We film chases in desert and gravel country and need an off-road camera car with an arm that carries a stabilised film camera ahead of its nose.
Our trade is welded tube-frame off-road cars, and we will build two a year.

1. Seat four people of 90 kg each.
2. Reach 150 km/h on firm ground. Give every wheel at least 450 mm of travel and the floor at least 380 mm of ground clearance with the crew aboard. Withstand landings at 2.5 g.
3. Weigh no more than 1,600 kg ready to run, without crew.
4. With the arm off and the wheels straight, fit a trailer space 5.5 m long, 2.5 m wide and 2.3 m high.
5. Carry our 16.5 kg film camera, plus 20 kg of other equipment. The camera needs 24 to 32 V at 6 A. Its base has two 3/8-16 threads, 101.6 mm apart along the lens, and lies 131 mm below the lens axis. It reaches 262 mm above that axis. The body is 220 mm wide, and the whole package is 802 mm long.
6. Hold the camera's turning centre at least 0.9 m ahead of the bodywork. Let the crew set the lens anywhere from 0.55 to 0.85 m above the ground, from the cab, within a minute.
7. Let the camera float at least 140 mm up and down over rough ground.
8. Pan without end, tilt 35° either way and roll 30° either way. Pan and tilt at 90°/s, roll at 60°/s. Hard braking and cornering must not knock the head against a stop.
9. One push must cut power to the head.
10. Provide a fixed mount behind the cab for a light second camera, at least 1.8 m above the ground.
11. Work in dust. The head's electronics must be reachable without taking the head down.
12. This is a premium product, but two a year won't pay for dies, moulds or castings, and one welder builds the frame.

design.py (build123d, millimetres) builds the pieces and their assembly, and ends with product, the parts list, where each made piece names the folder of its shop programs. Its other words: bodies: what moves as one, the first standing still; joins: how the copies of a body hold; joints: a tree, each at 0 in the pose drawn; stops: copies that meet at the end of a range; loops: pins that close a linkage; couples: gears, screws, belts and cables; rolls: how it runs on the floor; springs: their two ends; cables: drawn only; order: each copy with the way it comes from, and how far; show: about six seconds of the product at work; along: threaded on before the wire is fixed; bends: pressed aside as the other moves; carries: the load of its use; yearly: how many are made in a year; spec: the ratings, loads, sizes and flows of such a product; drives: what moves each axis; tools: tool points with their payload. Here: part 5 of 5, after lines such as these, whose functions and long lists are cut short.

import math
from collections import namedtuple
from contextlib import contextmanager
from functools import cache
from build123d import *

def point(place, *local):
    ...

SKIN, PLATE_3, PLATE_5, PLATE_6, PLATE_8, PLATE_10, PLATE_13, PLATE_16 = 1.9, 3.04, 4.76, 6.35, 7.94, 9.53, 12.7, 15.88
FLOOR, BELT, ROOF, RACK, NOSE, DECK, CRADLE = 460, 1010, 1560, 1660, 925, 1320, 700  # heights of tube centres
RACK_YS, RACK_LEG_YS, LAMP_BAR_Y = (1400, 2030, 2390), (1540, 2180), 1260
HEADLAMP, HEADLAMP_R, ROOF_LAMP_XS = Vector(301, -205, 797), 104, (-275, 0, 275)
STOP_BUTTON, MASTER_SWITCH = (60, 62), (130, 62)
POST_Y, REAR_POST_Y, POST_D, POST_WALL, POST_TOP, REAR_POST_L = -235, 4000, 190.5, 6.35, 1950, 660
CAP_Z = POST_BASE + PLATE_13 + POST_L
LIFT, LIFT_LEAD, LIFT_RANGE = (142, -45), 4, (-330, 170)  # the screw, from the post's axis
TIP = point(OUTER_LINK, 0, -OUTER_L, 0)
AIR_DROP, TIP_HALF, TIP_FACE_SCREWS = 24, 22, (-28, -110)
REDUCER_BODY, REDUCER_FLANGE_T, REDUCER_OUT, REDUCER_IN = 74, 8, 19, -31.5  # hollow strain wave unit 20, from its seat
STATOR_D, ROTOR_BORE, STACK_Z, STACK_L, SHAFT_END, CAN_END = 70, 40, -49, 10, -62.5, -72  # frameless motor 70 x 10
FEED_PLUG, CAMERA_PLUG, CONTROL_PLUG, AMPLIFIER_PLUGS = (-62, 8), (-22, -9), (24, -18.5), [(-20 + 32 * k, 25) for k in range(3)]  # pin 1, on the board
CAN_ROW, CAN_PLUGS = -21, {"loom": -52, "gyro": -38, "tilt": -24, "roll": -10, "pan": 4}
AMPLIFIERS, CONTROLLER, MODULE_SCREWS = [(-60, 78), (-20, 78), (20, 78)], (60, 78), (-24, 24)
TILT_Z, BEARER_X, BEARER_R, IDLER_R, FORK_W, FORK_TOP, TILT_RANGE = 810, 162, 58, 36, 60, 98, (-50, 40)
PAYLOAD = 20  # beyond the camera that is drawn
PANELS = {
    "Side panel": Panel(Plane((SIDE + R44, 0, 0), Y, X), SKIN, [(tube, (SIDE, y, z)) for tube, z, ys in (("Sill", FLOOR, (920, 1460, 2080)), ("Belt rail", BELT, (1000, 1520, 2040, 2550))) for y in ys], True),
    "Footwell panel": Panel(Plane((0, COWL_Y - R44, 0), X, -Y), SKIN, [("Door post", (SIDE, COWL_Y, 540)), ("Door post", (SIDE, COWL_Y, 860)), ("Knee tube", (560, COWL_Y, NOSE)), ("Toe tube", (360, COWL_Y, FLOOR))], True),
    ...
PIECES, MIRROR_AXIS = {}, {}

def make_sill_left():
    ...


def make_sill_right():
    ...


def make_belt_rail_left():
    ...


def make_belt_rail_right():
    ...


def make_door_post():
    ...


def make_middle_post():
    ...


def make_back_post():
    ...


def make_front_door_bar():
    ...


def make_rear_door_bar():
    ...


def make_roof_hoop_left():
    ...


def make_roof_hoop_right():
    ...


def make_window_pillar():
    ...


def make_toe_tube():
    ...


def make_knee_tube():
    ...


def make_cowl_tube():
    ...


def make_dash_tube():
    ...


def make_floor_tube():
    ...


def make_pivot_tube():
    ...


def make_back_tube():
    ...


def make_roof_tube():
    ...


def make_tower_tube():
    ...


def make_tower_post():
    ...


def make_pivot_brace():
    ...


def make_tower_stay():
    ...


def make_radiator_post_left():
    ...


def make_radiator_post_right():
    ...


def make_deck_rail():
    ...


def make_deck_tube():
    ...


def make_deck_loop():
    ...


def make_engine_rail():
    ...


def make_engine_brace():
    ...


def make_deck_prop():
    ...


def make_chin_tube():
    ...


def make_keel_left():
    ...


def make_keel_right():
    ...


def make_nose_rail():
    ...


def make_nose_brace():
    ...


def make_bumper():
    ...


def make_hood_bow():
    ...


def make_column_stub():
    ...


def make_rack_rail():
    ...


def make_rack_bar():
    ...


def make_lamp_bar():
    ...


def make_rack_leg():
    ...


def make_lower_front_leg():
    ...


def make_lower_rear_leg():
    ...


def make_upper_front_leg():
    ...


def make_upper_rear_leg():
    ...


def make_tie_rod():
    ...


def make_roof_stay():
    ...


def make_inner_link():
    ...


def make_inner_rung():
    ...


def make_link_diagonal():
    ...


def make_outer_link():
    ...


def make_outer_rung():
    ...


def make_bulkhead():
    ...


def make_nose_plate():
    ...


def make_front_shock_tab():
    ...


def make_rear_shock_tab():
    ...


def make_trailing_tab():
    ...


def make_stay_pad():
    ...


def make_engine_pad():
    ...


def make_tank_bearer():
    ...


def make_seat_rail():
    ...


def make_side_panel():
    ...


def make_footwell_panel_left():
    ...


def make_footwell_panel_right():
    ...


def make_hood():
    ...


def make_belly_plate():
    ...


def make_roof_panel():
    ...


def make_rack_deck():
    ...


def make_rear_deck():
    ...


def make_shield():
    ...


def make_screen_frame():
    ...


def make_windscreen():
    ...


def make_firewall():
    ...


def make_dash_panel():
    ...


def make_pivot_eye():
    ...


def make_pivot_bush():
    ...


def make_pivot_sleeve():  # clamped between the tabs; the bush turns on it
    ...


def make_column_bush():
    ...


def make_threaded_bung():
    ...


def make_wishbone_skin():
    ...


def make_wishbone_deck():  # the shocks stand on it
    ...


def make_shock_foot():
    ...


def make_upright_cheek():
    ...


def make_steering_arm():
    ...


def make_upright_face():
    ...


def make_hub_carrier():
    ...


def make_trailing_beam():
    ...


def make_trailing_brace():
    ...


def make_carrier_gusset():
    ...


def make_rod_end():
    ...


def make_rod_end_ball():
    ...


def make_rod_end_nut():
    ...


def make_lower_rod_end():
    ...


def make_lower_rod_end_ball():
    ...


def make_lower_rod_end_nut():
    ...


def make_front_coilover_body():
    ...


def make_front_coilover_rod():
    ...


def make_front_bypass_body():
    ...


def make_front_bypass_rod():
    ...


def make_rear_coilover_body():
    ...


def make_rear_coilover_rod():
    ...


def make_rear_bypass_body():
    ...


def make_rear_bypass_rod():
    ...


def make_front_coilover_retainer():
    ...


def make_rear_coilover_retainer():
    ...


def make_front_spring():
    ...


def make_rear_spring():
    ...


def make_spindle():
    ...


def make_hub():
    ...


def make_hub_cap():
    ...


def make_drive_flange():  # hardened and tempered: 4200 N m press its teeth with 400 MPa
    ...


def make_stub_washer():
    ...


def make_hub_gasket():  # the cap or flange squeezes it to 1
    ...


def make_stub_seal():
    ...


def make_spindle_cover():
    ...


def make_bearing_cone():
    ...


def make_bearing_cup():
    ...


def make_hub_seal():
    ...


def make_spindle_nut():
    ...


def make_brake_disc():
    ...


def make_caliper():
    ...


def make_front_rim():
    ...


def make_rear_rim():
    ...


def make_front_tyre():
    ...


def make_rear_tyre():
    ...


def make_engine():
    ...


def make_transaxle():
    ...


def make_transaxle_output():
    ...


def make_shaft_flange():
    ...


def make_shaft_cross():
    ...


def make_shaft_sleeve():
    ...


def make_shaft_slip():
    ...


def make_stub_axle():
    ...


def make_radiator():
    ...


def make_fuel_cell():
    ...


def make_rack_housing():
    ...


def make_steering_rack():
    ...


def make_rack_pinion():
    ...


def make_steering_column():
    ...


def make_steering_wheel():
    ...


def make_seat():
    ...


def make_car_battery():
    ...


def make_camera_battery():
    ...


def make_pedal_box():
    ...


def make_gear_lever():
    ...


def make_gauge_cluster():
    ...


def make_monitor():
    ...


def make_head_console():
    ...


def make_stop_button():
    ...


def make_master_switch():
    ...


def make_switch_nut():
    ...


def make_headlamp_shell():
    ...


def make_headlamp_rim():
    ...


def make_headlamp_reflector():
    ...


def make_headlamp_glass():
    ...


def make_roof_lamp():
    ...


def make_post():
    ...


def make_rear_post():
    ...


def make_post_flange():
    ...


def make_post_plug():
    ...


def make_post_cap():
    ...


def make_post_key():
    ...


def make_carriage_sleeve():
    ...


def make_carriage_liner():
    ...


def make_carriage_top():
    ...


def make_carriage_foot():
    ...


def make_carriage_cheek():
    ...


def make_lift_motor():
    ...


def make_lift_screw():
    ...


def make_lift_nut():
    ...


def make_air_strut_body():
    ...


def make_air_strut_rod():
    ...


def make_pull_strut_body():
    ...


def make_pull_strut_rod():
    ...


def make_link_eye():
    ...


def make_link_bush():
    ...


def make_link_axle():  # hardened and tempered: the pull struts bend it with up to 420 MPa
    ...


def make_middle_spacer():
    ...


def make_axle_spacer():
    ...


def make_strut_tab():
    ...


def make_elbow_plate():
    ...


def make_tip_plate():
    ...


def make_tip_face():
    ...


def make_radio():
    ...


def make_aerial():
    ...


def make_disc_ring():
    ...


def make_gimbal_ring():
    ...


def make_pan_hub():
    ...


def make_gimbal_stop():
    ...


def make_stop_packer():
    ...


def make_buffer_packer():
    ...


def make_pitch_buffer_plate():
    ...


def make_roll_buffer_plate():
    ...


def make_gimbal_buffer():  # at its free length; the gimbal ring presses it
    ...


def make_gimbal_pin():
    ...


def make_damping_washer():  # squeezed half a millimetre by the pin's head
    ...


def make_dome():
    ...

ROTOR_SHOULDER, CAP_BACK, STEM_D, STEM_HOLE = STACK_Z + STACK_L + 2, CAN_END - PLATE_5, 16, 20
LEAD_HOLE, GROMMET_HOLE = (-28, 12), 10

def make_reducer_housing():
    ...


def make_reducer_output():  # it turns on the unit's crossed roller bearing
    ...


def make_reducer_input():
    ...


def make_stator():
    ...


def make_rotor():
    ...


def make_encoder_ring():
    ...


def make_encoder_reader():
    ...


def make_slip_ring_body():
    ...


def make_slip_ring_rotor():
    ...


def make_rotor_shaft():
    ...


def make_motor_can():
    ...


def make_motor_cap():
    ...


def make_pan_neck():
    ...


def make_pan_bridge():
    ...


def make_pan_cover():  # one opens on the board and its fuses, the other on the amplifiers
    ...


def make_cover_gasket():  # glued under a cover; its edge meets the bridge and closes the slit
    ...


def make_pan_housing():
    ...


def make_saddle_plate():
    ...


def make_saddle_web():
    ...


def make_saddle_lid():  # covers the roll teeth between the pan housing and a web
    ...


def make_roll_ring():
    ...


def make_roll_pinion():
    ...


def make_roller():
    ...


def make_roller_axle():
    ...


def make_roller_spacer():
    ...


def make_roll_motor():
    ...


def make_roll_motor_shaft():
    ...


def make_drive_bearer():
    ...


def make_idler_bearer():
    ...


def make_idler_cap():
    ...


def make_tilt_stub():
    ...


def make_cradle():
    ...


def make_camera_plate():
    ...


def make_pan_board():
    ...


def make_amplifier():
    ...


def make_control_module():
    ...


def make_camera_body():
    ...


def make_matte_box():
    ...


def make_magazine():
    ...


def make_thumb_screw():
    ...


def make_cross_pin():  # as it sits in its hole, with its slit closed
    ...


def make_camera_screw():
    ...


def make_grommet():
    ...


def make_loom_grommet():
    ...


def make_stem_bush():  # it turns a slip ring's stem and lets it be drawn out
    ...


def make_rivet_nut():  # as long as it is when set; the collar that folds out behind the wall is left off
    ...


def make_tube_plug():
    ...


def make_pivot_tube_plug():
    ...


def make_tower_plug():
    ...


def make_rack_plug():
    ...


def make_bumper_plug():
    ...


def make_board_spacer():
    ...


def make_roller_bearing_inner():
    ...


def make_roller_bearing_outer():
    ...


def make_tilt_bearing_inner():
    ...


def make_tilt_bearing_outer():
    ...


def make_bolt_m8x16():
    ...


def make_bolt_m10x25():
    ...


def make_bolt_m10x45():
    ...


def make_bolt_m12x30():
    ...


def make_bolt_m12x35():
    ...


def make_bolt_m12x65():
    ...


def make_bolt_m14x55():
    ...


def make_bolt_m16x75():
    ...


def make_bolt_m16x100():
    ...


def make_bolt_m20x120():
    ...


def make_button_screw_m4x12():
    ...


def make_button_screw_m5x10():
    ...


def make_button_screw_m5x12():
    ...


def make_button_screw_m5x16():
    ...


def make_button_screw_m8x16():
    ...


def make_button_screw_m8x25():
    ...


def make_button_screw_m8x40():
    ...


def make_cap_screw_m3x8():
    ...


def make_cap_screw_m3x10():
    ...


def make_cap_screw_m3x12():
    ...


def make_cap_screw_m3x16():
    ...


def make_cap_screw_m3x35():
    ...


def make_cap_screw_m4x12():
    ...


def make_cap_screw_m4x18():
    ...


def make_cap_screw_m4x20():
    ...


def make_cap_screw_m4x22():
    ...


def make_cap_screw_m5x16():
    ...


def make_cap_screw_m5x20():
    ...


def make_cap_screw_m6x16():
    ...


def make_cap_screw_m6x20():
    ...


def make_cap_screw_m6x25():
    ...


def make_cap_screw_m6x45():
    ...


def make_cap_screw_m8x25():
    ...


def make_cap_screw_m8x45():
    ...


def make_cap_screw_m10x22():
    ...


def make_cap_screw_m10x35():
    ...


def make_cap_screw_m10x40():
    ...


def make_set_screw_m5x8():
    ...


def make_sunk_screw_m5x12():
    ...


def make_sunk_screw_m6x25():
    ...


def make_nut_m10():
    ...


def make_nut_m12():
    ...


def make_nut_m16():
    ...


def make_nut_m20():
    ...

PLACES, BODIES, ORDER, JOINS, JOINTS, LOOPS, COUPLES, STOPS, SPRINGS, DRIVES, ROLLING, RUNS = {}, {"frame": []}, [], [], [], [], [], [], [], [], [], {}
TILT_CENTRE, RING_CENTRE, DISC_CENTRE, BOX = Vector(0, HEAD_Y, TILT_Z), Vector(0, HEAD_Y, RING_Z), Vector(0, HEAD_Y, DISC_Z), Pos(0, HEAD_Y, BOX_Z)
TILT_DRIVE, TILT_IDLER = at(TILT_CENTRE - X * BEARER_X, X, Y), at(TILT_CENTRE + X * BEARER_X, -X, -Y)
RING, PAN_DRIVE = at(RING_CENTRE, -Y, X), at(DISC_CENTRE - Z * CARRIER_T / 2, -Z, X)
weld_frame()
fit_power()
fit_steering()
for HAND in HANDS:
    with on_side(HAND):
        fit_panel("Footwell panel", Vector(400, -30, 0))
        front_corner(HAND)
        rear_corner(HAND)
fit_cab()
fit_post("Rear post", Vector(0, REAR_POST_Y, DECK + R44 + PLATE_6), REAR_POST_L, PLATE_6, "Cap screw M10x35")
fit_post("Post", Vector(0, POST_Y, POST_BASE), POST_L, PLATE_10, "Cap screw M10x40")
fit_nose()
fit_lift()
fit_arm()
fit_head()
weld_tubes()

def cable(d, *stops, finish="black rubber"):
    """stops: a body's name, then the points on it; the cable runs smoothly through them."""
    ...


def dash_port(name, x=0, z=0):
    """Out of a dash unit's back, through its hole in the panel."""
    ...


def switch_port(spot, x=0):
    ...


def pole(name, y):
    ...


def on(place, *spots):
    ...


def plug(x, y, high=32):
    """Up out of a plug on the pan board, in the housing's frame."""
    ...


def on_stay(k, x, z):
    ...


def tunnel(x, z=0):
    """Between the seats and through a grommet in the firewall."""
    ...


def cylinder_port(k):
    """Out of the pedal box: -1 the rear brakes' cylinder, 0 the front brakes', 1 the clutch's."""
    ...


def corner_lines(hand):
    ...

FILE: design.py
# Supply rails
#  28 V, 40 A fuse: camera battery -> console. Its contactor, held in by the stop button's two NC contacts, feeds the head through a 30 A fuse (25 A).
#    The feed runs with CAN in the main loom, through the pan slip ring to the pan board.
#  28 V motor rail, slow 20 A fuse on the pan board: three amplifiers, 20 A peak each. Amplifier 1 -> tilt motor, Hall sensors and encoder;
#    2 -> roll motor and encoder; 3 -> back through the slip ring to the pan motor and encoder.
#  28 V camera rail, 10 A fuse: pan board -> tilt slip ring -> camera, lens motors and gyros. 5 V, 0.4 A: pan board -> control module.
#  28 V, 8 A: console's lift switch, behind the contactor -> lift motor.
#  28 V, 2 A, ahead of the contactor: console -> monitor, and through the main loom -> radio.
#  12 V, 300 A: car battery -> master switch -> engine; fused switch unit -> ignition, starter, throttle, lamps, fuel pump and fan.
# Fluids: fuel cell -> engine; engine <-> radiator; steering pump <-> rack valve; pedal box -> front calipers, rear calipers and clutch.
CABLES = [
    *(cable(8, *pole("Camera battery", y), (-480, 980, 960), (-440, 1005, 1060), *dash_port("Head console", x, -3)[::-1], finish=f"{colour} rubber") for y, x, colour in ((-90, -4, "red"), (90, 4, "black"))),
    cable(5, *dash_port("Head console"), (-330, 1020, 1080), (0, 1000, 1075), *switch_port(STOP_BUTTON)[::-1]),
    cable(5, *dash_port("Head console"), (-350, 1040, 1072), (-190, 1040, 1080), *dash_port("Monitor")[::-1]),
    cable(11, *dash_port("Head console", 0, 3), (-330, 1010, 1055), (480, 1020, 1060), (585, 1200, 1300), (625, 1390, 1470), (625, 1380, 1620), on_stay(0.08, 22, 6), on_stay(0.25, 20, -12), on_stay(0.4, 10, -36),
          on_stay(0.55, 20, -10), on_stay(0.7, 18, 14), on_stay(0.9, 22, 0), (160, -140, 1800), (140, -120, 1500), (150, -270, 1120), "lift", (135, -400, 1250), (130, -450, 1400),
          "inner lower link", (112, -600, 1455), (112, -760, 1500), "elbow", (125, -880, 1480), (70, -980, 1400), "tip", (20, -1180, 1380), (0, -1300, 1440),
          "tip roll", *on(Pos(DISC_CENTRE), (0, 110, 73), (0, 62, 73), (0, 14, 78))),
    cable(6, *dash_port("Head console"), (-330, 1000, 1068), (480, 1010, 1072), (575, 1205, 1300), (635, 1400, 1470), (635, 1385, 1630), on_stay(0.08, 14, 20), on_stay(0.3, 0, 20), on_stay(0.6, 0, 22), on_stay(0.9, 0, 24),
          (200, -215, 1990), (LIFT[0] + 26, POST_Y + LIFT[1] + 24, CAP_Z + 55)),
    cable(6, "tip roll", *on(Pos(DISC_CENTRE), (0, 14, 70), (0, 62, 72), (0, 110, 73)), "tip", (-30, -1365, 1500), (-40, -1340, 1580), (-40, TIP.Y - TIP_HALF - 22, TIP.Z - 52)),  # radio
    cable(5, "tip", (40, TIP.Y - TIP_HALF - 22, TIP.Z - 52), (40, -1335, 1560), (40, -1310, 1450), (0, -1200, 1410), (-70, -1060, 1420), (-70, -1020, 1230),
          "frame", (-70, -950, 1040), (-90, -810, 960), (-150, -510, 920), (-170, -430, 975), (-170, -250, 1000), (-120, -30, 1000), (0, 500, 1020), (600, 840, 1060),
          (735, 870, 1062), (745, 1000, 1100), (640, 1060, 1075), (0, 1020, 1090), *dash_port("Monitor")[::-1], finish="blue rubber"),  # video from the radio
    cable(4, "tip roll", *on(PAN_DRIVE, (-13, 5, CAP_BACK - 20), (-24, 10, CAP_BACK - 17), (*LEAD_HOLE, CAP_BACK - 4), (*LEAD_HOLE, STACK_Z - 5))),
    *(cable(d, "pan", *on(BOX, *plug(*spot, 37), (-10, -16, 39), (0, 0, 58)), point(PAN_DRIVE, 0, 0, REDUCER_OUT + PLATE_13)) for d, spot in ((8, FEED_PLUG), (3, (CAN_PLUGS["loom"], CAN_ROW)))),
    *(cable(5, "pan", *on(BOX, *plug(*spot), (x - 8, 25, 32), (x, y - 19, 18))) for spot, (x, y) in zip(AMPLIFIER_PLUGS, AMPLIFIERS)),
    *(cable(3, "pan", *on(BOX, *plug(CAN_PLUGS[axis], CAN_ROW, 34), (0.6 * x, -55, 34), (x + 10, 25, 31), (x + 12, y - 19, 18))) for axis, (x, y) in zip(("tilt", "roll", "pan"), AMPLIFIERS)),
    cable(3, "pan", *on(BOX, *plug(*CONTROL_PLUG, 38), (45, -35, 37), (55, 25, 30), (CONTROLLER[0], CONTROLLER[1] - 19, 18))),
    cable(3, "pan", *on(BOX, *plug(CAN_PLUGS["gyro"], CAN_ROW, 36), (-36, -40, 33), (-42, -15, 25), (-72, 0, 24))),  # joins the camera's loom
    cable(5, "pan", *on(BOX, (AMPLIFIERS[2][0], 59, 18), (14, 22, 32), (0, 0, 58)), point(PAN_DRIVE, 0, 0, REDUCER_OUT + PLATE_13)),
    cable(5, "pan", *on(BOX, (AMPLIFIERS[1][0], 59, 16), (-36, 26, 22), (-70, 14, 24), (-88, 14, 24), (-102, 14, 24), (-112, 14, 24), (-128, 60, 10), (-90, 112, -20), (-45, 116, -27), (-17, 116, -27))),
    cable(5, "pan", *on(BOX, (AMPLIFIERS[0][0], 59, 16), (-52, 15, 17), (-70, -14, 24), (-88, -14, 24), (-102, -14, 24), (-120, -14, 24), (-185, 50, 10), (-205, 110, -200)), "ring roll", *on(TILT_DRIVE, (40, 60, -140), (-15, 20, -125), (*LEAD_HOLE, CAP_BACK - 15), (*LEAD_HOLE, STACK_Z - 5))),
    cable(8, "pan", *on(BOX, *plug(*CAMERA_PLUG), (-42, -15, 24), (-72, 0, 24), (-88, 0, 24), (-102, 0, 24), (-116, 0, 24), (-170, 60, 10), (-220, 120, -220)), "ring roll", *on(TILT_DRIVE, (70, 30, -150), (15, 5, -145), (0, 0, CAP_BACK - 26))),
    cable(8, "tilt", *on(TILT_DRIVE, (0, 0, REDUCER_OUT + PLATE_13), (0, 0, BEARER_X - 70))),
    *(cable(d, "tilt", *on(Pos(TILT_CENTRE), (55, 130, z), (60, 200, z - 10), (70, 330, z - 70)), "frame", (20, -800, 640 + 2 * z + 120), (-170, -520, 790), (-230, -420, 975), (-200, -250, 985), (-150, 0, 975), (0, 520, 1015),
            (600, 830, 1050), (738, 865, 1054), (750, 1000, 1090), (640, 1065, 1068), (0, 1030, 1085), *dash_port("Monitor")[::-1]) for d, z in ((7, -40), (4, -65))),  # video and run leads, unplugged for endless pans
    cable(10, *pole("Car battery", -90), (-100, 950, 950), (60, 980, 1060), *switch_port(MASTER_SWITCH, -4)[::-1], finish="red rubber"),
    cable(5, *switch_port(MASTER_SWITCH), (180, 1005, 1072), (280, 1025, 1072), *dash_port("Gauge cluster")[::-1], finish="red rubber"),
    cable(5, *pole("Car battery", 90), (0, 1000, 960), (270, 1020, 1060), *dash_port("Gauge cluster")[::-1]),
    *(cable(10, *start, *tunnel(-22, z), *on(Pos(0, 0, z), (-325, 2540, 590), (-325, 2900, 660), (-260, 3300, 810), (-200, 3500, 800), (-150, 3570, 780)), finish=f"{colour} rubber")
      for start, z, colour in (([*switch_port(MASTER_SWITCH, 4), (100, 985, 980), (-30, 1100, 700), (-42, 1210, 610)], -6, "red"), ([*pole("Car battery", 90), (-120, 1150, 700), (-52, 1205, 620)], 6, "black"))),
    *(cable(12, *on(Pos(0, 0, z), (5, -35, 585), (-19, -32, 587), (-35, 10, 600), (-20, 420, 660), (-30, 750, 630), (-50, 1100, 580)), *tunnel(-36, z),
            *on(Pos(0, 0, z), (-325, 2530, 555), (-325, 2880, 600), (-240, 3100, 670), (-235, 3600, 675), (-235, 4040, 680), (-215, 4100, 700), (-170, 4112, 705))) for z in (-7, 7)),  # power steering
    cable(6, *dash_port("Gauge cluster"), (200, 1000, 960), (55, 1150, 640), *tunnel(30, 8), (60, 2530, 700), (60, 2575, 720)),  # fuel pump
    cable(6, *dash_port("Gauge cluster"), (200, 990, 950), (60, 1120, 680), (45, 1260, 570), *tunnel(30, -8), (0, 2530, 780), (0, 2568, 872), (0, 2640, 930), (0, 2850, 1080), point(Location(PANELS["Radiator"].plane), 0, 230, 131.5)),  # fan
    cable(8, *dash_port("Gauge cluster"), (205, 1010, 950), (66, 1150, 640), *tunnel(40, 8), (325, 2540, 610), (325, 2880, 700), (220, 3300, 880), (110, 3500, 920), (95, 3596, 920)),  # ignition, starter, throttle and gauges
    cable(5, *dash_port("Gauge cluster"), (400, 1000, 980), (500, 960, 600), (485, 960, 462), (450, 960, 450)),  # throttle sender
    cable(5, *dash_port("Gauge cluster"), (450, 1030, 1085), (565, 1200, 1310), (615, 1380, 1470), (615, 1290, 1600), (480, 1215, 1625), (330, 1215, 1680), (ROOF_LAMP_XS[2] + 15, LAMP_BAR_Y, RACK + 26)),
    *(cable(5, (a + 15, LAMP_BAR_Y, RACK + 26), ((a + b) / 2, LAMP_BAR_Y, RACK + 21), (b - 15, LAMP_BAR_Y, RACK + 26)) for a, b in zip(ROOF_LAMP_XS, ROOF_LAMP_XS[1:])),
    cable(12, (100, 2865, 820), (100, 3100, 860), (60, 3450, 930), (50, 3590, 930)),  # fuel hose
    *(cable(38, *on(Location(PANELS["Radiator"].plane), (x, y, 71), (x, y, 200)), (-x / 3, 3400, 960), (-x / 5, 3590, 900)) for x, y in ((230, 100), (-230, 360))),  # coolant hoses
    cable(8, (0, 1230, 520), *tunnel(20), (325, 2540, 570), (325, 2880, 600), (200, 2990, 620), (84, 3000, 620)),  # shift cable
    cable(6, *cylinder_port(1), (150, 880, 620), (55, 1020, 590), (48, 1200, 585), *tunnel(40, -8), (325, 2540, 585), (325, 2880, 620), (200, 3040, 650), (84, 3050, 650)),  # clutch line
    *corner_lines("left"), *corner_lines("right"),
]


def copies(name, piece):
    return [place * piece for place in PLACES[name]]


if __name__ == "__main__":
    assembly = Compound(children=[
        *copies("Sill left", make_sill_left()),  # Sill left
        *copies("Door post", make_door_post()),  # Door post
        *copies("Middle post", make_middle_post()),  # Middle post
        *copies("Back post", make_back_post()),  # Back post
        *copies("Front door bar", make_front_door_bar()),  # Front door bar
        *copies("Rear door bar", make_rear_door_bar()),  # Rear door bar
        *copies("Belt rail left", make_belt_rail_left()),  # Belt rail left
        *copies("Window pillar", make_window_pillar()),  # Window pillar
        *copies("Roof hoop left", make_roof_hoop_left()),  # Roof hoop left
        *copies("Toe tube", make_toe_tube()),  # Toe tube
        *copies("Knee tube", make_knee_tube()),  # Knee tube
        *copies("Cowl tube", make_cowl_tube()),  # Cowl tube
        *copies("Dash tube", make_dash_tube()),  # Dash tube
        *copies("Floor tube", make_floor_tube()),  # Floor tube
        *copies("Pivot tube", make_pivot_tube()),  # Pivot tube
        *copies("Back tube", make_back_tube()),  # Back tube
        *copies("Roof tube", make_roof_tube()),  # Roof tube
        *copies("Pivot brace", make_pivot_brace()),  # Pivot brace
        *copies("Tower tube", make_tower_tube()),  # Tower tube
        *copies("Deck rail", make_deck_rail()),  # Deck rail
        *copies("Deck tube", make_deck_tube()),  # Deck tube
        *copies("Engine rail", make_engine_rail()),  # Engine rail
        *copies("Engine brace", make_engine_brace()),  # Engine brace
        *copies("Deck prop", make_deck_prop()),  # Deck prop
        *copies("Engine pad", make_engine_pad()),  # Engine pad
        *copies("Deck loop", make_deck_loop()),  # Deck loop
        *copies("Radiator post left", make_radiator_post_left()),  # Radiator post left
        *copies("Tower post", make_tower_post()),  # Tower post
        *copies("Tower stay", make_tower_stay()),  # Tower stay
        *copies("Rear shock tab", make_rear_shock_tab()),  # Rear shock tab
        *copies("Radiator post right", make_radiator_post_right()),  # Radiator post right
        *copies("Chin tube", make_chin_tube()),  # Chin tube
        *copies("Keel left", make_keel_left()),  # Keel left
        *copies("Keel right", make_keel_right()),  # Keel right
        *copies("Bulkhead", make_bulkhead()),  # Bulkhead
        *copies("Nose rail", make_nose_rail()),  # Nose rail
        *copies("Nose brace", make_nose_brace()),  # Nose brace
        *copies("Front shock tab", make_front_shock_tab()),  # Front shock tab
        *copies("Hood bow", make_hood_bow()),  # Hood bow
        *copies("Nose plate", make_nose_plate()),  # Nose plate
        *copies("Bumper", make_bumper()),  # Bumper
        *copies("Sill right", make_sill_right()),  # Sill right
        *copies("Belt rail right", make_belt_rail_right()),  # Belt rail right
        *copies("Roof hoop right", make_roof_hoop_right()),  # Roof hoop right
        *copies("Pivot eye", make_pivot_eye()),  # Pivot eye
        *copies("Column stub", make_column_stub()),  # Column stub
        *copies("Tank bearer", make_tank_bearer()),  # Tank bearer
        *copies("Trailing tab", make_trailing_tab()),  # Trailing tab
        *copies("Seat rail", make_seat_rail()),  # Seat rail
        *copies("Stay pad", make_stay_pad()),  # Stay pad
        *copies("Rack rail", make_rack_rail()),  # Rack rail
        *copies("Rack bar", make_rack_bar()),  # Rack bar
        *copies("Lamp bar", make_lamp_bar()),  # Lamp bar
        *copies("Rack leg", make_rack_leg()),  # Rack leg
        *copies("Column bush", make_column_bush()),  # Column bush
        *copies("Rivet nut", make_rivet_nut()),  # Rivet nut
        *copies("Firewall", make_firewall()),  # Firewall
        *copies("Button screw M5x12", make_button_screw_m5x12()),  # Button screw M5x12
        *copies("Loom grommet", make_loom_grommet()),  # Loom grommet
        *copies("Fuel cell", make_fuel_cell()),  # Fuel cell
        *copies("Bolt M8x16", make_bolt_m8x16()),  # Bolt M8x16
        *copies("Radiator", make_radiator()),  # Radiator
        *copies("Button screw M5x16", make_button_screw_m5x16()),  # Button screw M5x16
        *copies("Engine", make_engine()),  # Engine
        *copies("Transaxle", make_transaxle()),  # Transaxle
        *copies("Transaxle output", make_transaxle_output()),  # Transaxle output
        *copies("Bolt M12x35", make_bolt_m12x35()),  # Bolt M12x35
        *copies("Steering column", make_steering_column()),  # Steering column
        *copies("Rack housing", make_rack_housing()),  # Rack housing
        *copies("Steering rack", make_steering_rack()),  # Steering rack
        *copies("Rack pinion", make_rack_pinion()),  # Rack pinion
        *copies("Bolt M10x25", make_bolt_m10x25()),  # Bolt M10x25
        *copies("Cross pin", make_cross_pin()),  # Cross pin
        *copies("Footwell panel left", make_footwell_panel_left()),  # Footwell panel left
        *copies("Lower front leg", make_lower_front_leg()),  # Lower front leg
        *copies("Lower rear leg", make_lower_rear_leg()),  # Lower rear leg
        *copies("Threaded bung", make_threaded_bung()),  # Threaded bung
        *copies("Wishbone skin", make_wishbone_skin()),  # Wishbone skin
        *copies("Wishbone deck", make_wishbone_deck()),  # Wishbone deck
        *copies("Shock foot", make_shock_foot()),  # Shock foot
        *copies("Pivot bush", make_pivot_bush()),  # Pivot bush
        *copies("Pivot sleeve", make_pivot_sleeve()),  # Pivot sleeve
        *copies("Lower rod end", make_lower_rod_end()),  # Lower rod end
        *copies("Lower rod end ball", make_lower_rod_end_ball()),  # Lower rod end ball
        *copies("Lower rod end nut", make_lower_rod_end_nut()),  # Lower rod end nut
        *copies("Bolt M20x120", make_bolt_m20x120()),  # Bolt M20x120
        *copies("Nut M20", make_nut_m20()),  # Nut M20
        *copies("Front coilover body", make_front_coilover_body()),  # Front coilover body
        *copies("Front coilover rod", make_front_coilover_rod()),  # Front coilover rod
        *copies("Front spring", make_front_spring()),  # Front spring
        *copies("Front coilover retainer", make_front_coilover_retainer()),  # Front coilover retainer
        *copies("Bolt M12x65", make_bolt_m12x65()),  # Bolt M12x65
        *copies("Nut M12", make_nut_m12()),  # Nut M12
        *copies("Front bypass body", make_front_bypass_body()),  # Front bypass body
        *copies("Front bypass rod", make_front_bypass_rod()),  # Front bypass rod
        *copies("Upper front leg", make_upper_front_leg()),  # Upper front leg
        *copies("Upper rear leg", make_upper_rear_leg()),  # Upper rear leg
        *copies("Rod end", make_rod_end()),  # Rod end
        *copies("Rod end ball", make_rod_end_ball()),  # Rod end ball
        *copies("Rod end nut", make_rod_end_nut()),  # Rod end nut
        *copies("Tie rod", make_tie_rod()),  # Tie rod
        *copies("Upright face", make_upright_face()),  # Upright face
        *copies("Spindle", make_spindle()),  # Spindle
        *copies("Spindle cover", make_spindle_cover()),  # Spindle cover
        *copies("Upright cheek", make_upright_cheek()),  # Upright cheek
        *copies("Steering arm", make_steering_arm()),  # Steering arm
        *copies("Bolt M16x100", make_bolt_m16x100()),  # Bolt M16x100
        *copies("Nut M16", make_nut_m16()),  # Nut M16
        *copies("Hub", make_hub()),  # Hub
        *copies("Bearing cup", make_bearing_cup()),  # Bearing cup
        *copies("Bearing cone", make_bearing_cone()),  # Bearing cone
        *copies("Hub seal", make_hub_seal()),  # Hub seal
        *copies("Spindle nut", make_spindle_nut()),  # Spindle nut
        *copies("Brake disc", make_brake_disc()),  # Brake disc
        *copies("Caliper", make_caliper()),  # Caliper
        *copies("Bolt M12x30", make_bolt_m12x30()),  # Bolt M12x30
        *copies("Front rim", make_front_rim()),  # Front rim
        *copies("Front tyre", make_front_tyre()),  # Front tyre
        *copies("Hub gasket", make_hub_gasket()),  # Hub gasket
        *copies("Hub cap", make_hub_cap()),  # Hub cap
        *copies("Bolt M14x55", make_bolt_m14x55()),  # Bolt M14x55
        *copies("Trailing beam", make_trailing_beam()),  # Trailing beam
        *copies("Trailing brace", make_trailing_brace()),  # Trailing brace
        *copies("Hub carrier", make_hub_carrier()),  # Hub carrier
        *copies("Carrier gusset", make_carrier_gusset()),  # Carrier gusset
        *copies("Stub seal", make_stub_seal()),  # Stub seal
        *copies("Shaft flange", make_shaft_flange()),  # Shaft flange
        *copies("Shaft cross", make_shaft_cross()),  # Shaft cross
        *copies("Shaft sleeve", make_shaft_sleeve()),  # Shaft sleeve
        *copies("Shaft slip", make_shaft_slip()),  # Shaft slip
        *copies("Stub axle", make_stub_axle()),  # Stub axle
        *copies("Cap screw M10x22", make_cap_screw_m10x22()),  # Cap screw M10x22
        *copies("Rear coilover body", make_rear_coilover_body()),  # Rear coilover body
        *copies("Rear coilover rod", make_rear_coilover_rod()),  # Rear coilover rod
        *copies("Rear spring", make_rear_spring()),  # Rear spring
        *copies("Rear coilover retainer", make_rear_coilover_retainer()),  # Rear coilover retainer
        *copies("Rear bypass body", make_rear_bypass_body()),  # Rear bypass body
        *copies("Rear bypass rod", make_rear_bypass_rod()),  # Rear bypass rod
        *copies("Rear rim", make_rear_rim()),  # Rear rim
        *copies("Rear tyre", make_rear_tyre()),  # Rear tyre
        *copies("Drive flange", make_drive_flange()),  # Drive flange
        *copies("Stub washer", make_stub_washer()),  # Stub washer
        *copies("Footwell panel right", make_footwell_panel_right()),  # Footwell panel right
        *copies("Belly plate", make_belly_plate()),  # Belly plate
        *copies("Pedal box", make_pedal_box()),  # Pedal box
        *copies("Button screw M8x16", make_button_screw_m8x16()),  # Button screw M8x16
        *copies("Car battery", make_car_battery()),  # Car battery
        *copies("Camera battery", make_camera_battery()),  # Camera battery
        *copies("Gear lever", make_gear_lever()),  # Gear lever
        *copies("Seat", make_seat()),  # Seat
        *copies("Steering wheel", make_steering_wheel()),  # Steering wheel
        *copies("Dash panel", make_dash_panel()),  # Dash panel
        *copies("Gauge cluster", make_gauge_cluster()),  # Gauge cluster
        *copies("Button screw M5x10", make_button_screw_m5x10()),  # Button screw M5x10
        *copies("Monitor", make_monitor()),  # Monitor
        *copies("Head console", make_head_console()),  # Head console
        *copies("Stop button", make_stop_button()),  # Stop button
        *copies("Switch nut", make_switch_nut()),  # Switch nut
        *copies("Master switch", make_master_switch()),  # Master switch
        *copies("Roof panel", make_roof_panel()),  # Roof panel
        *copies("Rack deck", make_rack_deck()),  # Rack deck
        *copies("Rear deck", make_rear_deck()),  # Rear deck
        *copies("Side panel", make_side_panel()),  # Side panel
        *copies("Tube plug", make_tube_plug()),  # Tube plug
        *copies("Pivot tube plug", make_pivot_tube_plug()),  # Pivot tube plug
        *copies("Tower plug", make_tower_plug()),  # Tower plug

        *copies("Bumper plug", make_bumper_plug()),  # Bumper plug
        *copies("Rack plug", make_rack_plug()),  # Rack plug
        *copies("Post flange", make_post_flange()),  # Post flange
        *copies("Rear post", make_rear_post()),  # Rear post
        *copies("Post plug", make_post_plug()),  # Post plug
        *copies("Cap screw M10x35", make_cap_screw_m10x35()),  # Cap screw M10x35
        *copies("Nut M10", make_nut_m10()),  # Nut M10
        *copies("Post", make_post()),  # Post
        *copies("Cap screw M10x40", make_cap_screw_m10x40()),  # Cap screw M10x40
        *copies("Headlamp shell", make_headlamp_shell()),  # Headlamp shell
        *copies("Headlamp rim", make_headlamp_rim()),  # Headlamp rim
        *copies("Headlamp reflector", make_headlamp_reflector()),  # Headlamp reflector
        *copies("Headlamp glass", make_headlamp_glass()),  # Headlamp glass
        *copies("Screen frame", make_screen_frame()),  # Screen frame
        *copies("Windscreen", make_windscreen()),  # Windscreen
        *copies("Hood", make_hood()),  # Hood
        *copies("Shield", make_shield()),  # Shield
        *copies("Roof lamp", make_roof_lamp()),  # Roof lamp
        *copies("Bolt M10x45", make_bolt_m10x45()),  # Bolt M10x45
        *copies("Post key", make_post_key()),  # Post key
        *copies("Sunk screw M5x12", make_sunk_screw_m5x12()),  # Sunk screw M5x12
        *copies("Carriage foot", make_carriage_foot()),  # Carriage foot
        *copies("Carriage sleeve", make_carriage_sleeve()),  # Carriage sleeve
        *copies("Carriage cheek", make_carriage_cheek()),  # Carriage cheek
        *copies("Carriage top", make_carriage_top()),  # Carriage top
        *copies("Carriage liner", make_carriage_liner()),  # Carriage liner
        *copies("Button screw M4x12", make_button_screw_m4x12()),  # Button screw M4x12
        *copies("Lift nut", make_lift_nut()),  # Lift nut
        *copies("Cap screw M5x20", make_cap_screw_m5x20()),  # Cap screw M5x20
        *copies("Post cap", make_post_cap()),  # Post cap
        *copies("Lift motor", make_lift_motor()),  # Lift motor
        *copies("Lift screw", make_lift_screw()),  # Lift screw
        *copies("Cap screw M8x25", make_cap_screw_m8x25()),  # Cap screw M8x25
        *copies("Roof stay", make_roof_stay()),  # Roof stay
        *copies("Bolt M16x75", make_bolt_m16x75()),  # Bolt M16x75
        *copies("Inner rung", make_inner_rung()),  # Inner rung
        *copies("Inner link", make_inner_link()),  # Inner link
        *copies("Link eye", make_link_eye()),  # Link eye
        *copies("Link diagonal", make_link_diagonal()),  # Link diagonal
        *copies("Link bush", make_link_bush()),  # Link bush
        *copies("Link axle", make_link_axle()),  # Link axle
        *copies("Air strut body", make_air_strut_body()),  # Air strut body
        *copies("Air strut rod", make_air_strut_rod()),  # Air strut rod
        *copies("Strut tab", make_strut_tab()),  # Strut tab
        *copies("Button screw M8x25", make_button_screw_m8x25()),  # Button screw M8x25
        *copies("Outer rung", make_outer_rung()),  # Outer rung
        *copies("Outer link", make_outer_link()),  # Outer link
        *copies("Axle spacer", make_axle_spacer()),  # Axle spacer
        *copies("Pull strut body", make_pull_strut_body()),  # Pull strut body
        *copies("Pull strut rod", make_pull_strut_rod()),  # Pull strut rod
        *copies("Middle spacer", make_middle_spacer()),  # Middle spacer
        *copies("Elbow plate", make_elbow_plate()),  # Elbow plate
        *copies("Tip plate", make_tip_plate()),  # Tip plate
        *copies("Tip face", make_tip_face()),  # Tip face
        *copies("Radio", make_radio()),  # Radio
        *copies("Aerial", make_aerial()),  # Aerial
        *copies("Cap screw M5x16", make_cap_screw_m5x16()),  # Cap screw M5x16
        *copies("Cradle", make_cradle()),  # Cradle
        *copies("Tilt stub", make_tilt_stub()),  # Tilt stub
        *copies("Cap screw M4x22", make_cap_screw_m4x22()),  # Cap screw M4x22
        *copies("Drive bearer", make_drive_bearer()),  # Drive bearer
        *copies("Reducer housing", make_reducer_housing()),  # Reducer housing
        *copies("Reducer output", make_reducer_output()),  # Reducer output
        *copies("Reducer input", make_reducer_input()),  # Reducer input
        *copies("Cap screw M3x16", make_cap_screw_m3x16()),  # Cap screw M3x16
        *copies("Rotor shaft", make_rotor_shaft()),  # Rotor shaft
        *copies("Rotor", make_rotor()),  # Rotor
        *copies("Encoder ring", make_encoder_ring()),  # Encoder ring
        *copies("Cap screw M3x35", make_cap_screw_m3x35()),  # Cap screw M3x35
        *copies("Motor can", make_motor_can()),  # Motor can
        *copies("Stator", make_stator()),  # Stator
        *copies("Motor cap", make_motor_cap()),  # Motor cap
        *copies("Grommet", make_grommet()),  # Grommet
        *copies("Encoder reader", make_encoder_reader()),  # Encoder reader
        *copies("Cap screw M3x10", make_cap_screw_m3x10()),  # Cap screw M3x10
        *copies("Slip ring body", make_slip_ring_body()),  # Slip ring body
        *copies("Slip ring rotor", make_slip_ring_rotor()),  # Slip ring rotor
        *copies("Cap screw M3x8", make_cap_screw_m3x8()),  # Cap screw M3x8
        *copies("Stem bush", make_stem_bush()),  # Stem bush
        *copies("Cap screw M4x18", make_cap_screw_m4x18()),  # Cap screw M4x18
        *copies("Camera plate", make_camera_plate()),  # Camera plate
        *copies("Sunk screw M6x25", make_sunk_screw_m6x25()),  # Sunk screw M6x25
        *copies("Idler bearer", make_idler_bearer()),  # Idler bearer
        *copies("Tilt bearing outer", make_tilt_bearing_outer()),  # Tilt bearing outer
        *copies("Tilt bearing inner", make_tilt_bearing_inner()),  # Tilt bearing inner
        *copies("Idler cap", make_idler_cap()),  # Idler cap
        *copies("Cap screw M4x12", make_cap_screw_m4x12()),  # Cap screw M4x12
        *copies("Roll ring", make_roll_ring()),  # Roll ring
        *copies("Cap screw M6x20", make_cap_screw_m6x20()),  # Cap screw M6x20
        *copies("Roller", make_roller()),  # Roller
        *copies("Roller axle", make_roller_axle()),  # Roller axle
        *copies("Roller bearing outer", make_roller_bearing_outer()),  # Roller bearing outer
        *copies("Roller bearing inner", make_roller_bearing_inner()),  # Roller bearing inner
        *copies("Roller spacer", make_roller_spacer()),  # Roller spacer
        *copies("Saddle plate", make_saddle_plate()),  # Saddle plate
        *copies("Cap screw M6x25", make_cap_screw_m6x25()),  # Cap screw M6x25
        *copies("Roll motor", make_roll_motor()),  # Roll motor
        *copies("Roll motor shaft", make_roll_motor_shaft()),  # Roll motor shaft
        *copies("Roll pinion", make_roll_pinion()),  # Roll pinion
        *copies("Set screw M5x8", make_set_screw_m5x8()),  # Set screw M5x8
        *copies("Saddle web", make_saddle_web()),  # Saddle web
        *copies("Saddle lid", make_saddle_lid()),  # Saddle lid
        *copies("Pan housing", make_pan_housing()),  # Pan housing
        *copies("Cap screw M6x16", make_cap_screw_m6x16()),  # Cap screw M6x16
        *copies("Board spacer", make_board_spacer()),  # Board spacer
        *copies("Pan board", make_pan_board()),  # Pan board
        *copies("Cap screw M3x12", make_cap_screw_m3x12()),  # Cap screw M3x12
        *copies("Control module", make_control_module()),  # Control module
        *copies("Amplifier", make_amplifier()),  # Amplifier
        *copies("Pan hub", make_pan_hub()),  # Pan hub
        *copies("Stop packer", make_stop_packer()),  # Stop packer
        *copies("Gimbal stop", make_gimbal_stop()),  # Gimbal stop
        *copies("Buffer packer", make_buffer_packer()),  # Buffer packer
        *copies("Roll buffer plate", make_roll_buffer_plate()),  # Roll buffer plate
        *copies("Gimbal buffer", make_gimbal_buffer()),  # Gimbal buffer
        *copies("Cap screw M8x45", make_cap_screw_m8x45()),  # Cap screw M8x45
        *copies("Pan neck", make_pan_neck()),  # Pan neck
        *copies("Cap screw M4x20", make_cap_screw_m4x20()),  # Cap screw M4x20
        *copies("Pan bridge", make_pan_bridge()),  # Pan bridge
        *copies("Pan cover", make_pan_cover()),  # Pan cover
        *copies("Cover gasket", make_cover_gasket()),  # Cover gasket
        *copies("Gimbal ring", make_gimbal_ring()),  # Gimbal ring
        *copies("Damping washer", make_damping_washer()),  # Damping washer
        *copies("Gimbal pin", make_gimbal_pin()),  # Gimbal pin
        *copies("Disc ring", make_disc_ring()),  # Disc ring
        *copies("Pitch buffer plate", make_pitch_buffer_plate()),  # Pitch buffer plate
        *copies("Button screw M8x40", make_button_screw_m8x40()),  # Button screw M8x40
        *copies("Dome", make_dome()),  # Dome
        *copies("Cap screw M6x45", make_cap_screw_m6x45()),  # Cap screw M6x45
        *copies("Camera body", make_camera_body()),  # Camera body
        *copies("Matte box", make_matte_box()),  # Matte box
        *copies("Thumb screw", make_thumb_screw()),  # Thumb screw
        *copies("Magazine", make_magazine()),  # Magazine
        *copies("Camera screw", make_camera_screw()),  # Camera screw
    ])

product = {
    "name": "Off-road camera car with sprung arm and stabilised ring head",
    "yearly": 2,
    "pieces": PIECES, "bodies": BODIES, "joins": JOINS, "joints": JOINTS, "loops": LOOPS, "couples": COUPLES,
    "stops": STOPS, "springs": SPRINGS, "drives": DRIVES, "cables": CABLES, "order": ORDER,
    "bends": [[f"Gimbal buffer-{k + 1}", "Gimbal ring-1"] for k in range(len(PLACES["Gimbal buffer"]))],
    "rolls": {"along": [0, -1, 0], "wheels": ROLLING, "driven_by": "left rear wheel"},  # both rear wheels drive, through the differential
    "tools": [{"on": "Camera plate-1", "at": TILT_CENTRE, "payload_kg": PAYLOAD}],
    "carries": [{"on": [f"Seat-{k}" for k in (1, 2, 3, 4)], "newtons": 3600}],
    "show": [
        {"move": {"steering": -140, "lift": 150, "tilt": -20}, "seconds": 1.2},
        {"move": {"left drive": 120, "right drive": 120, "left front travel": 10, "right rear travel": 8, "pan": 70, "inner arm": 7, "outer arm": 8, "ring roll": 20, "tip roll": -4}, "seconds": 1.6},
        {"move": {"left drive": 240, "right drive": 240, "left front travel": 0, "right front travel": 10, "right rear travel": 0, "left rear travel": 8,
                  "pan": -70, "inner arm": -7, "outer arm": -8, "ring roll": -20, "tilt": 25, "tip roll": 0, "tip pitch": 5}, "seconds": 2},
        {"move": {"left drive": 300, "right drive": 300, "right front travel": 0, "left rear travel": 0,
                  "steering": 150, "lift": -200, "pan": 0, "inner arm": 0, "outer arm": 0, "ring roll": 0, "tilt": 0, "tip pitch": 0}, "seconds": 1.5},
    ],
    "spec": {"grams": 1450000, "volts": 28},
}
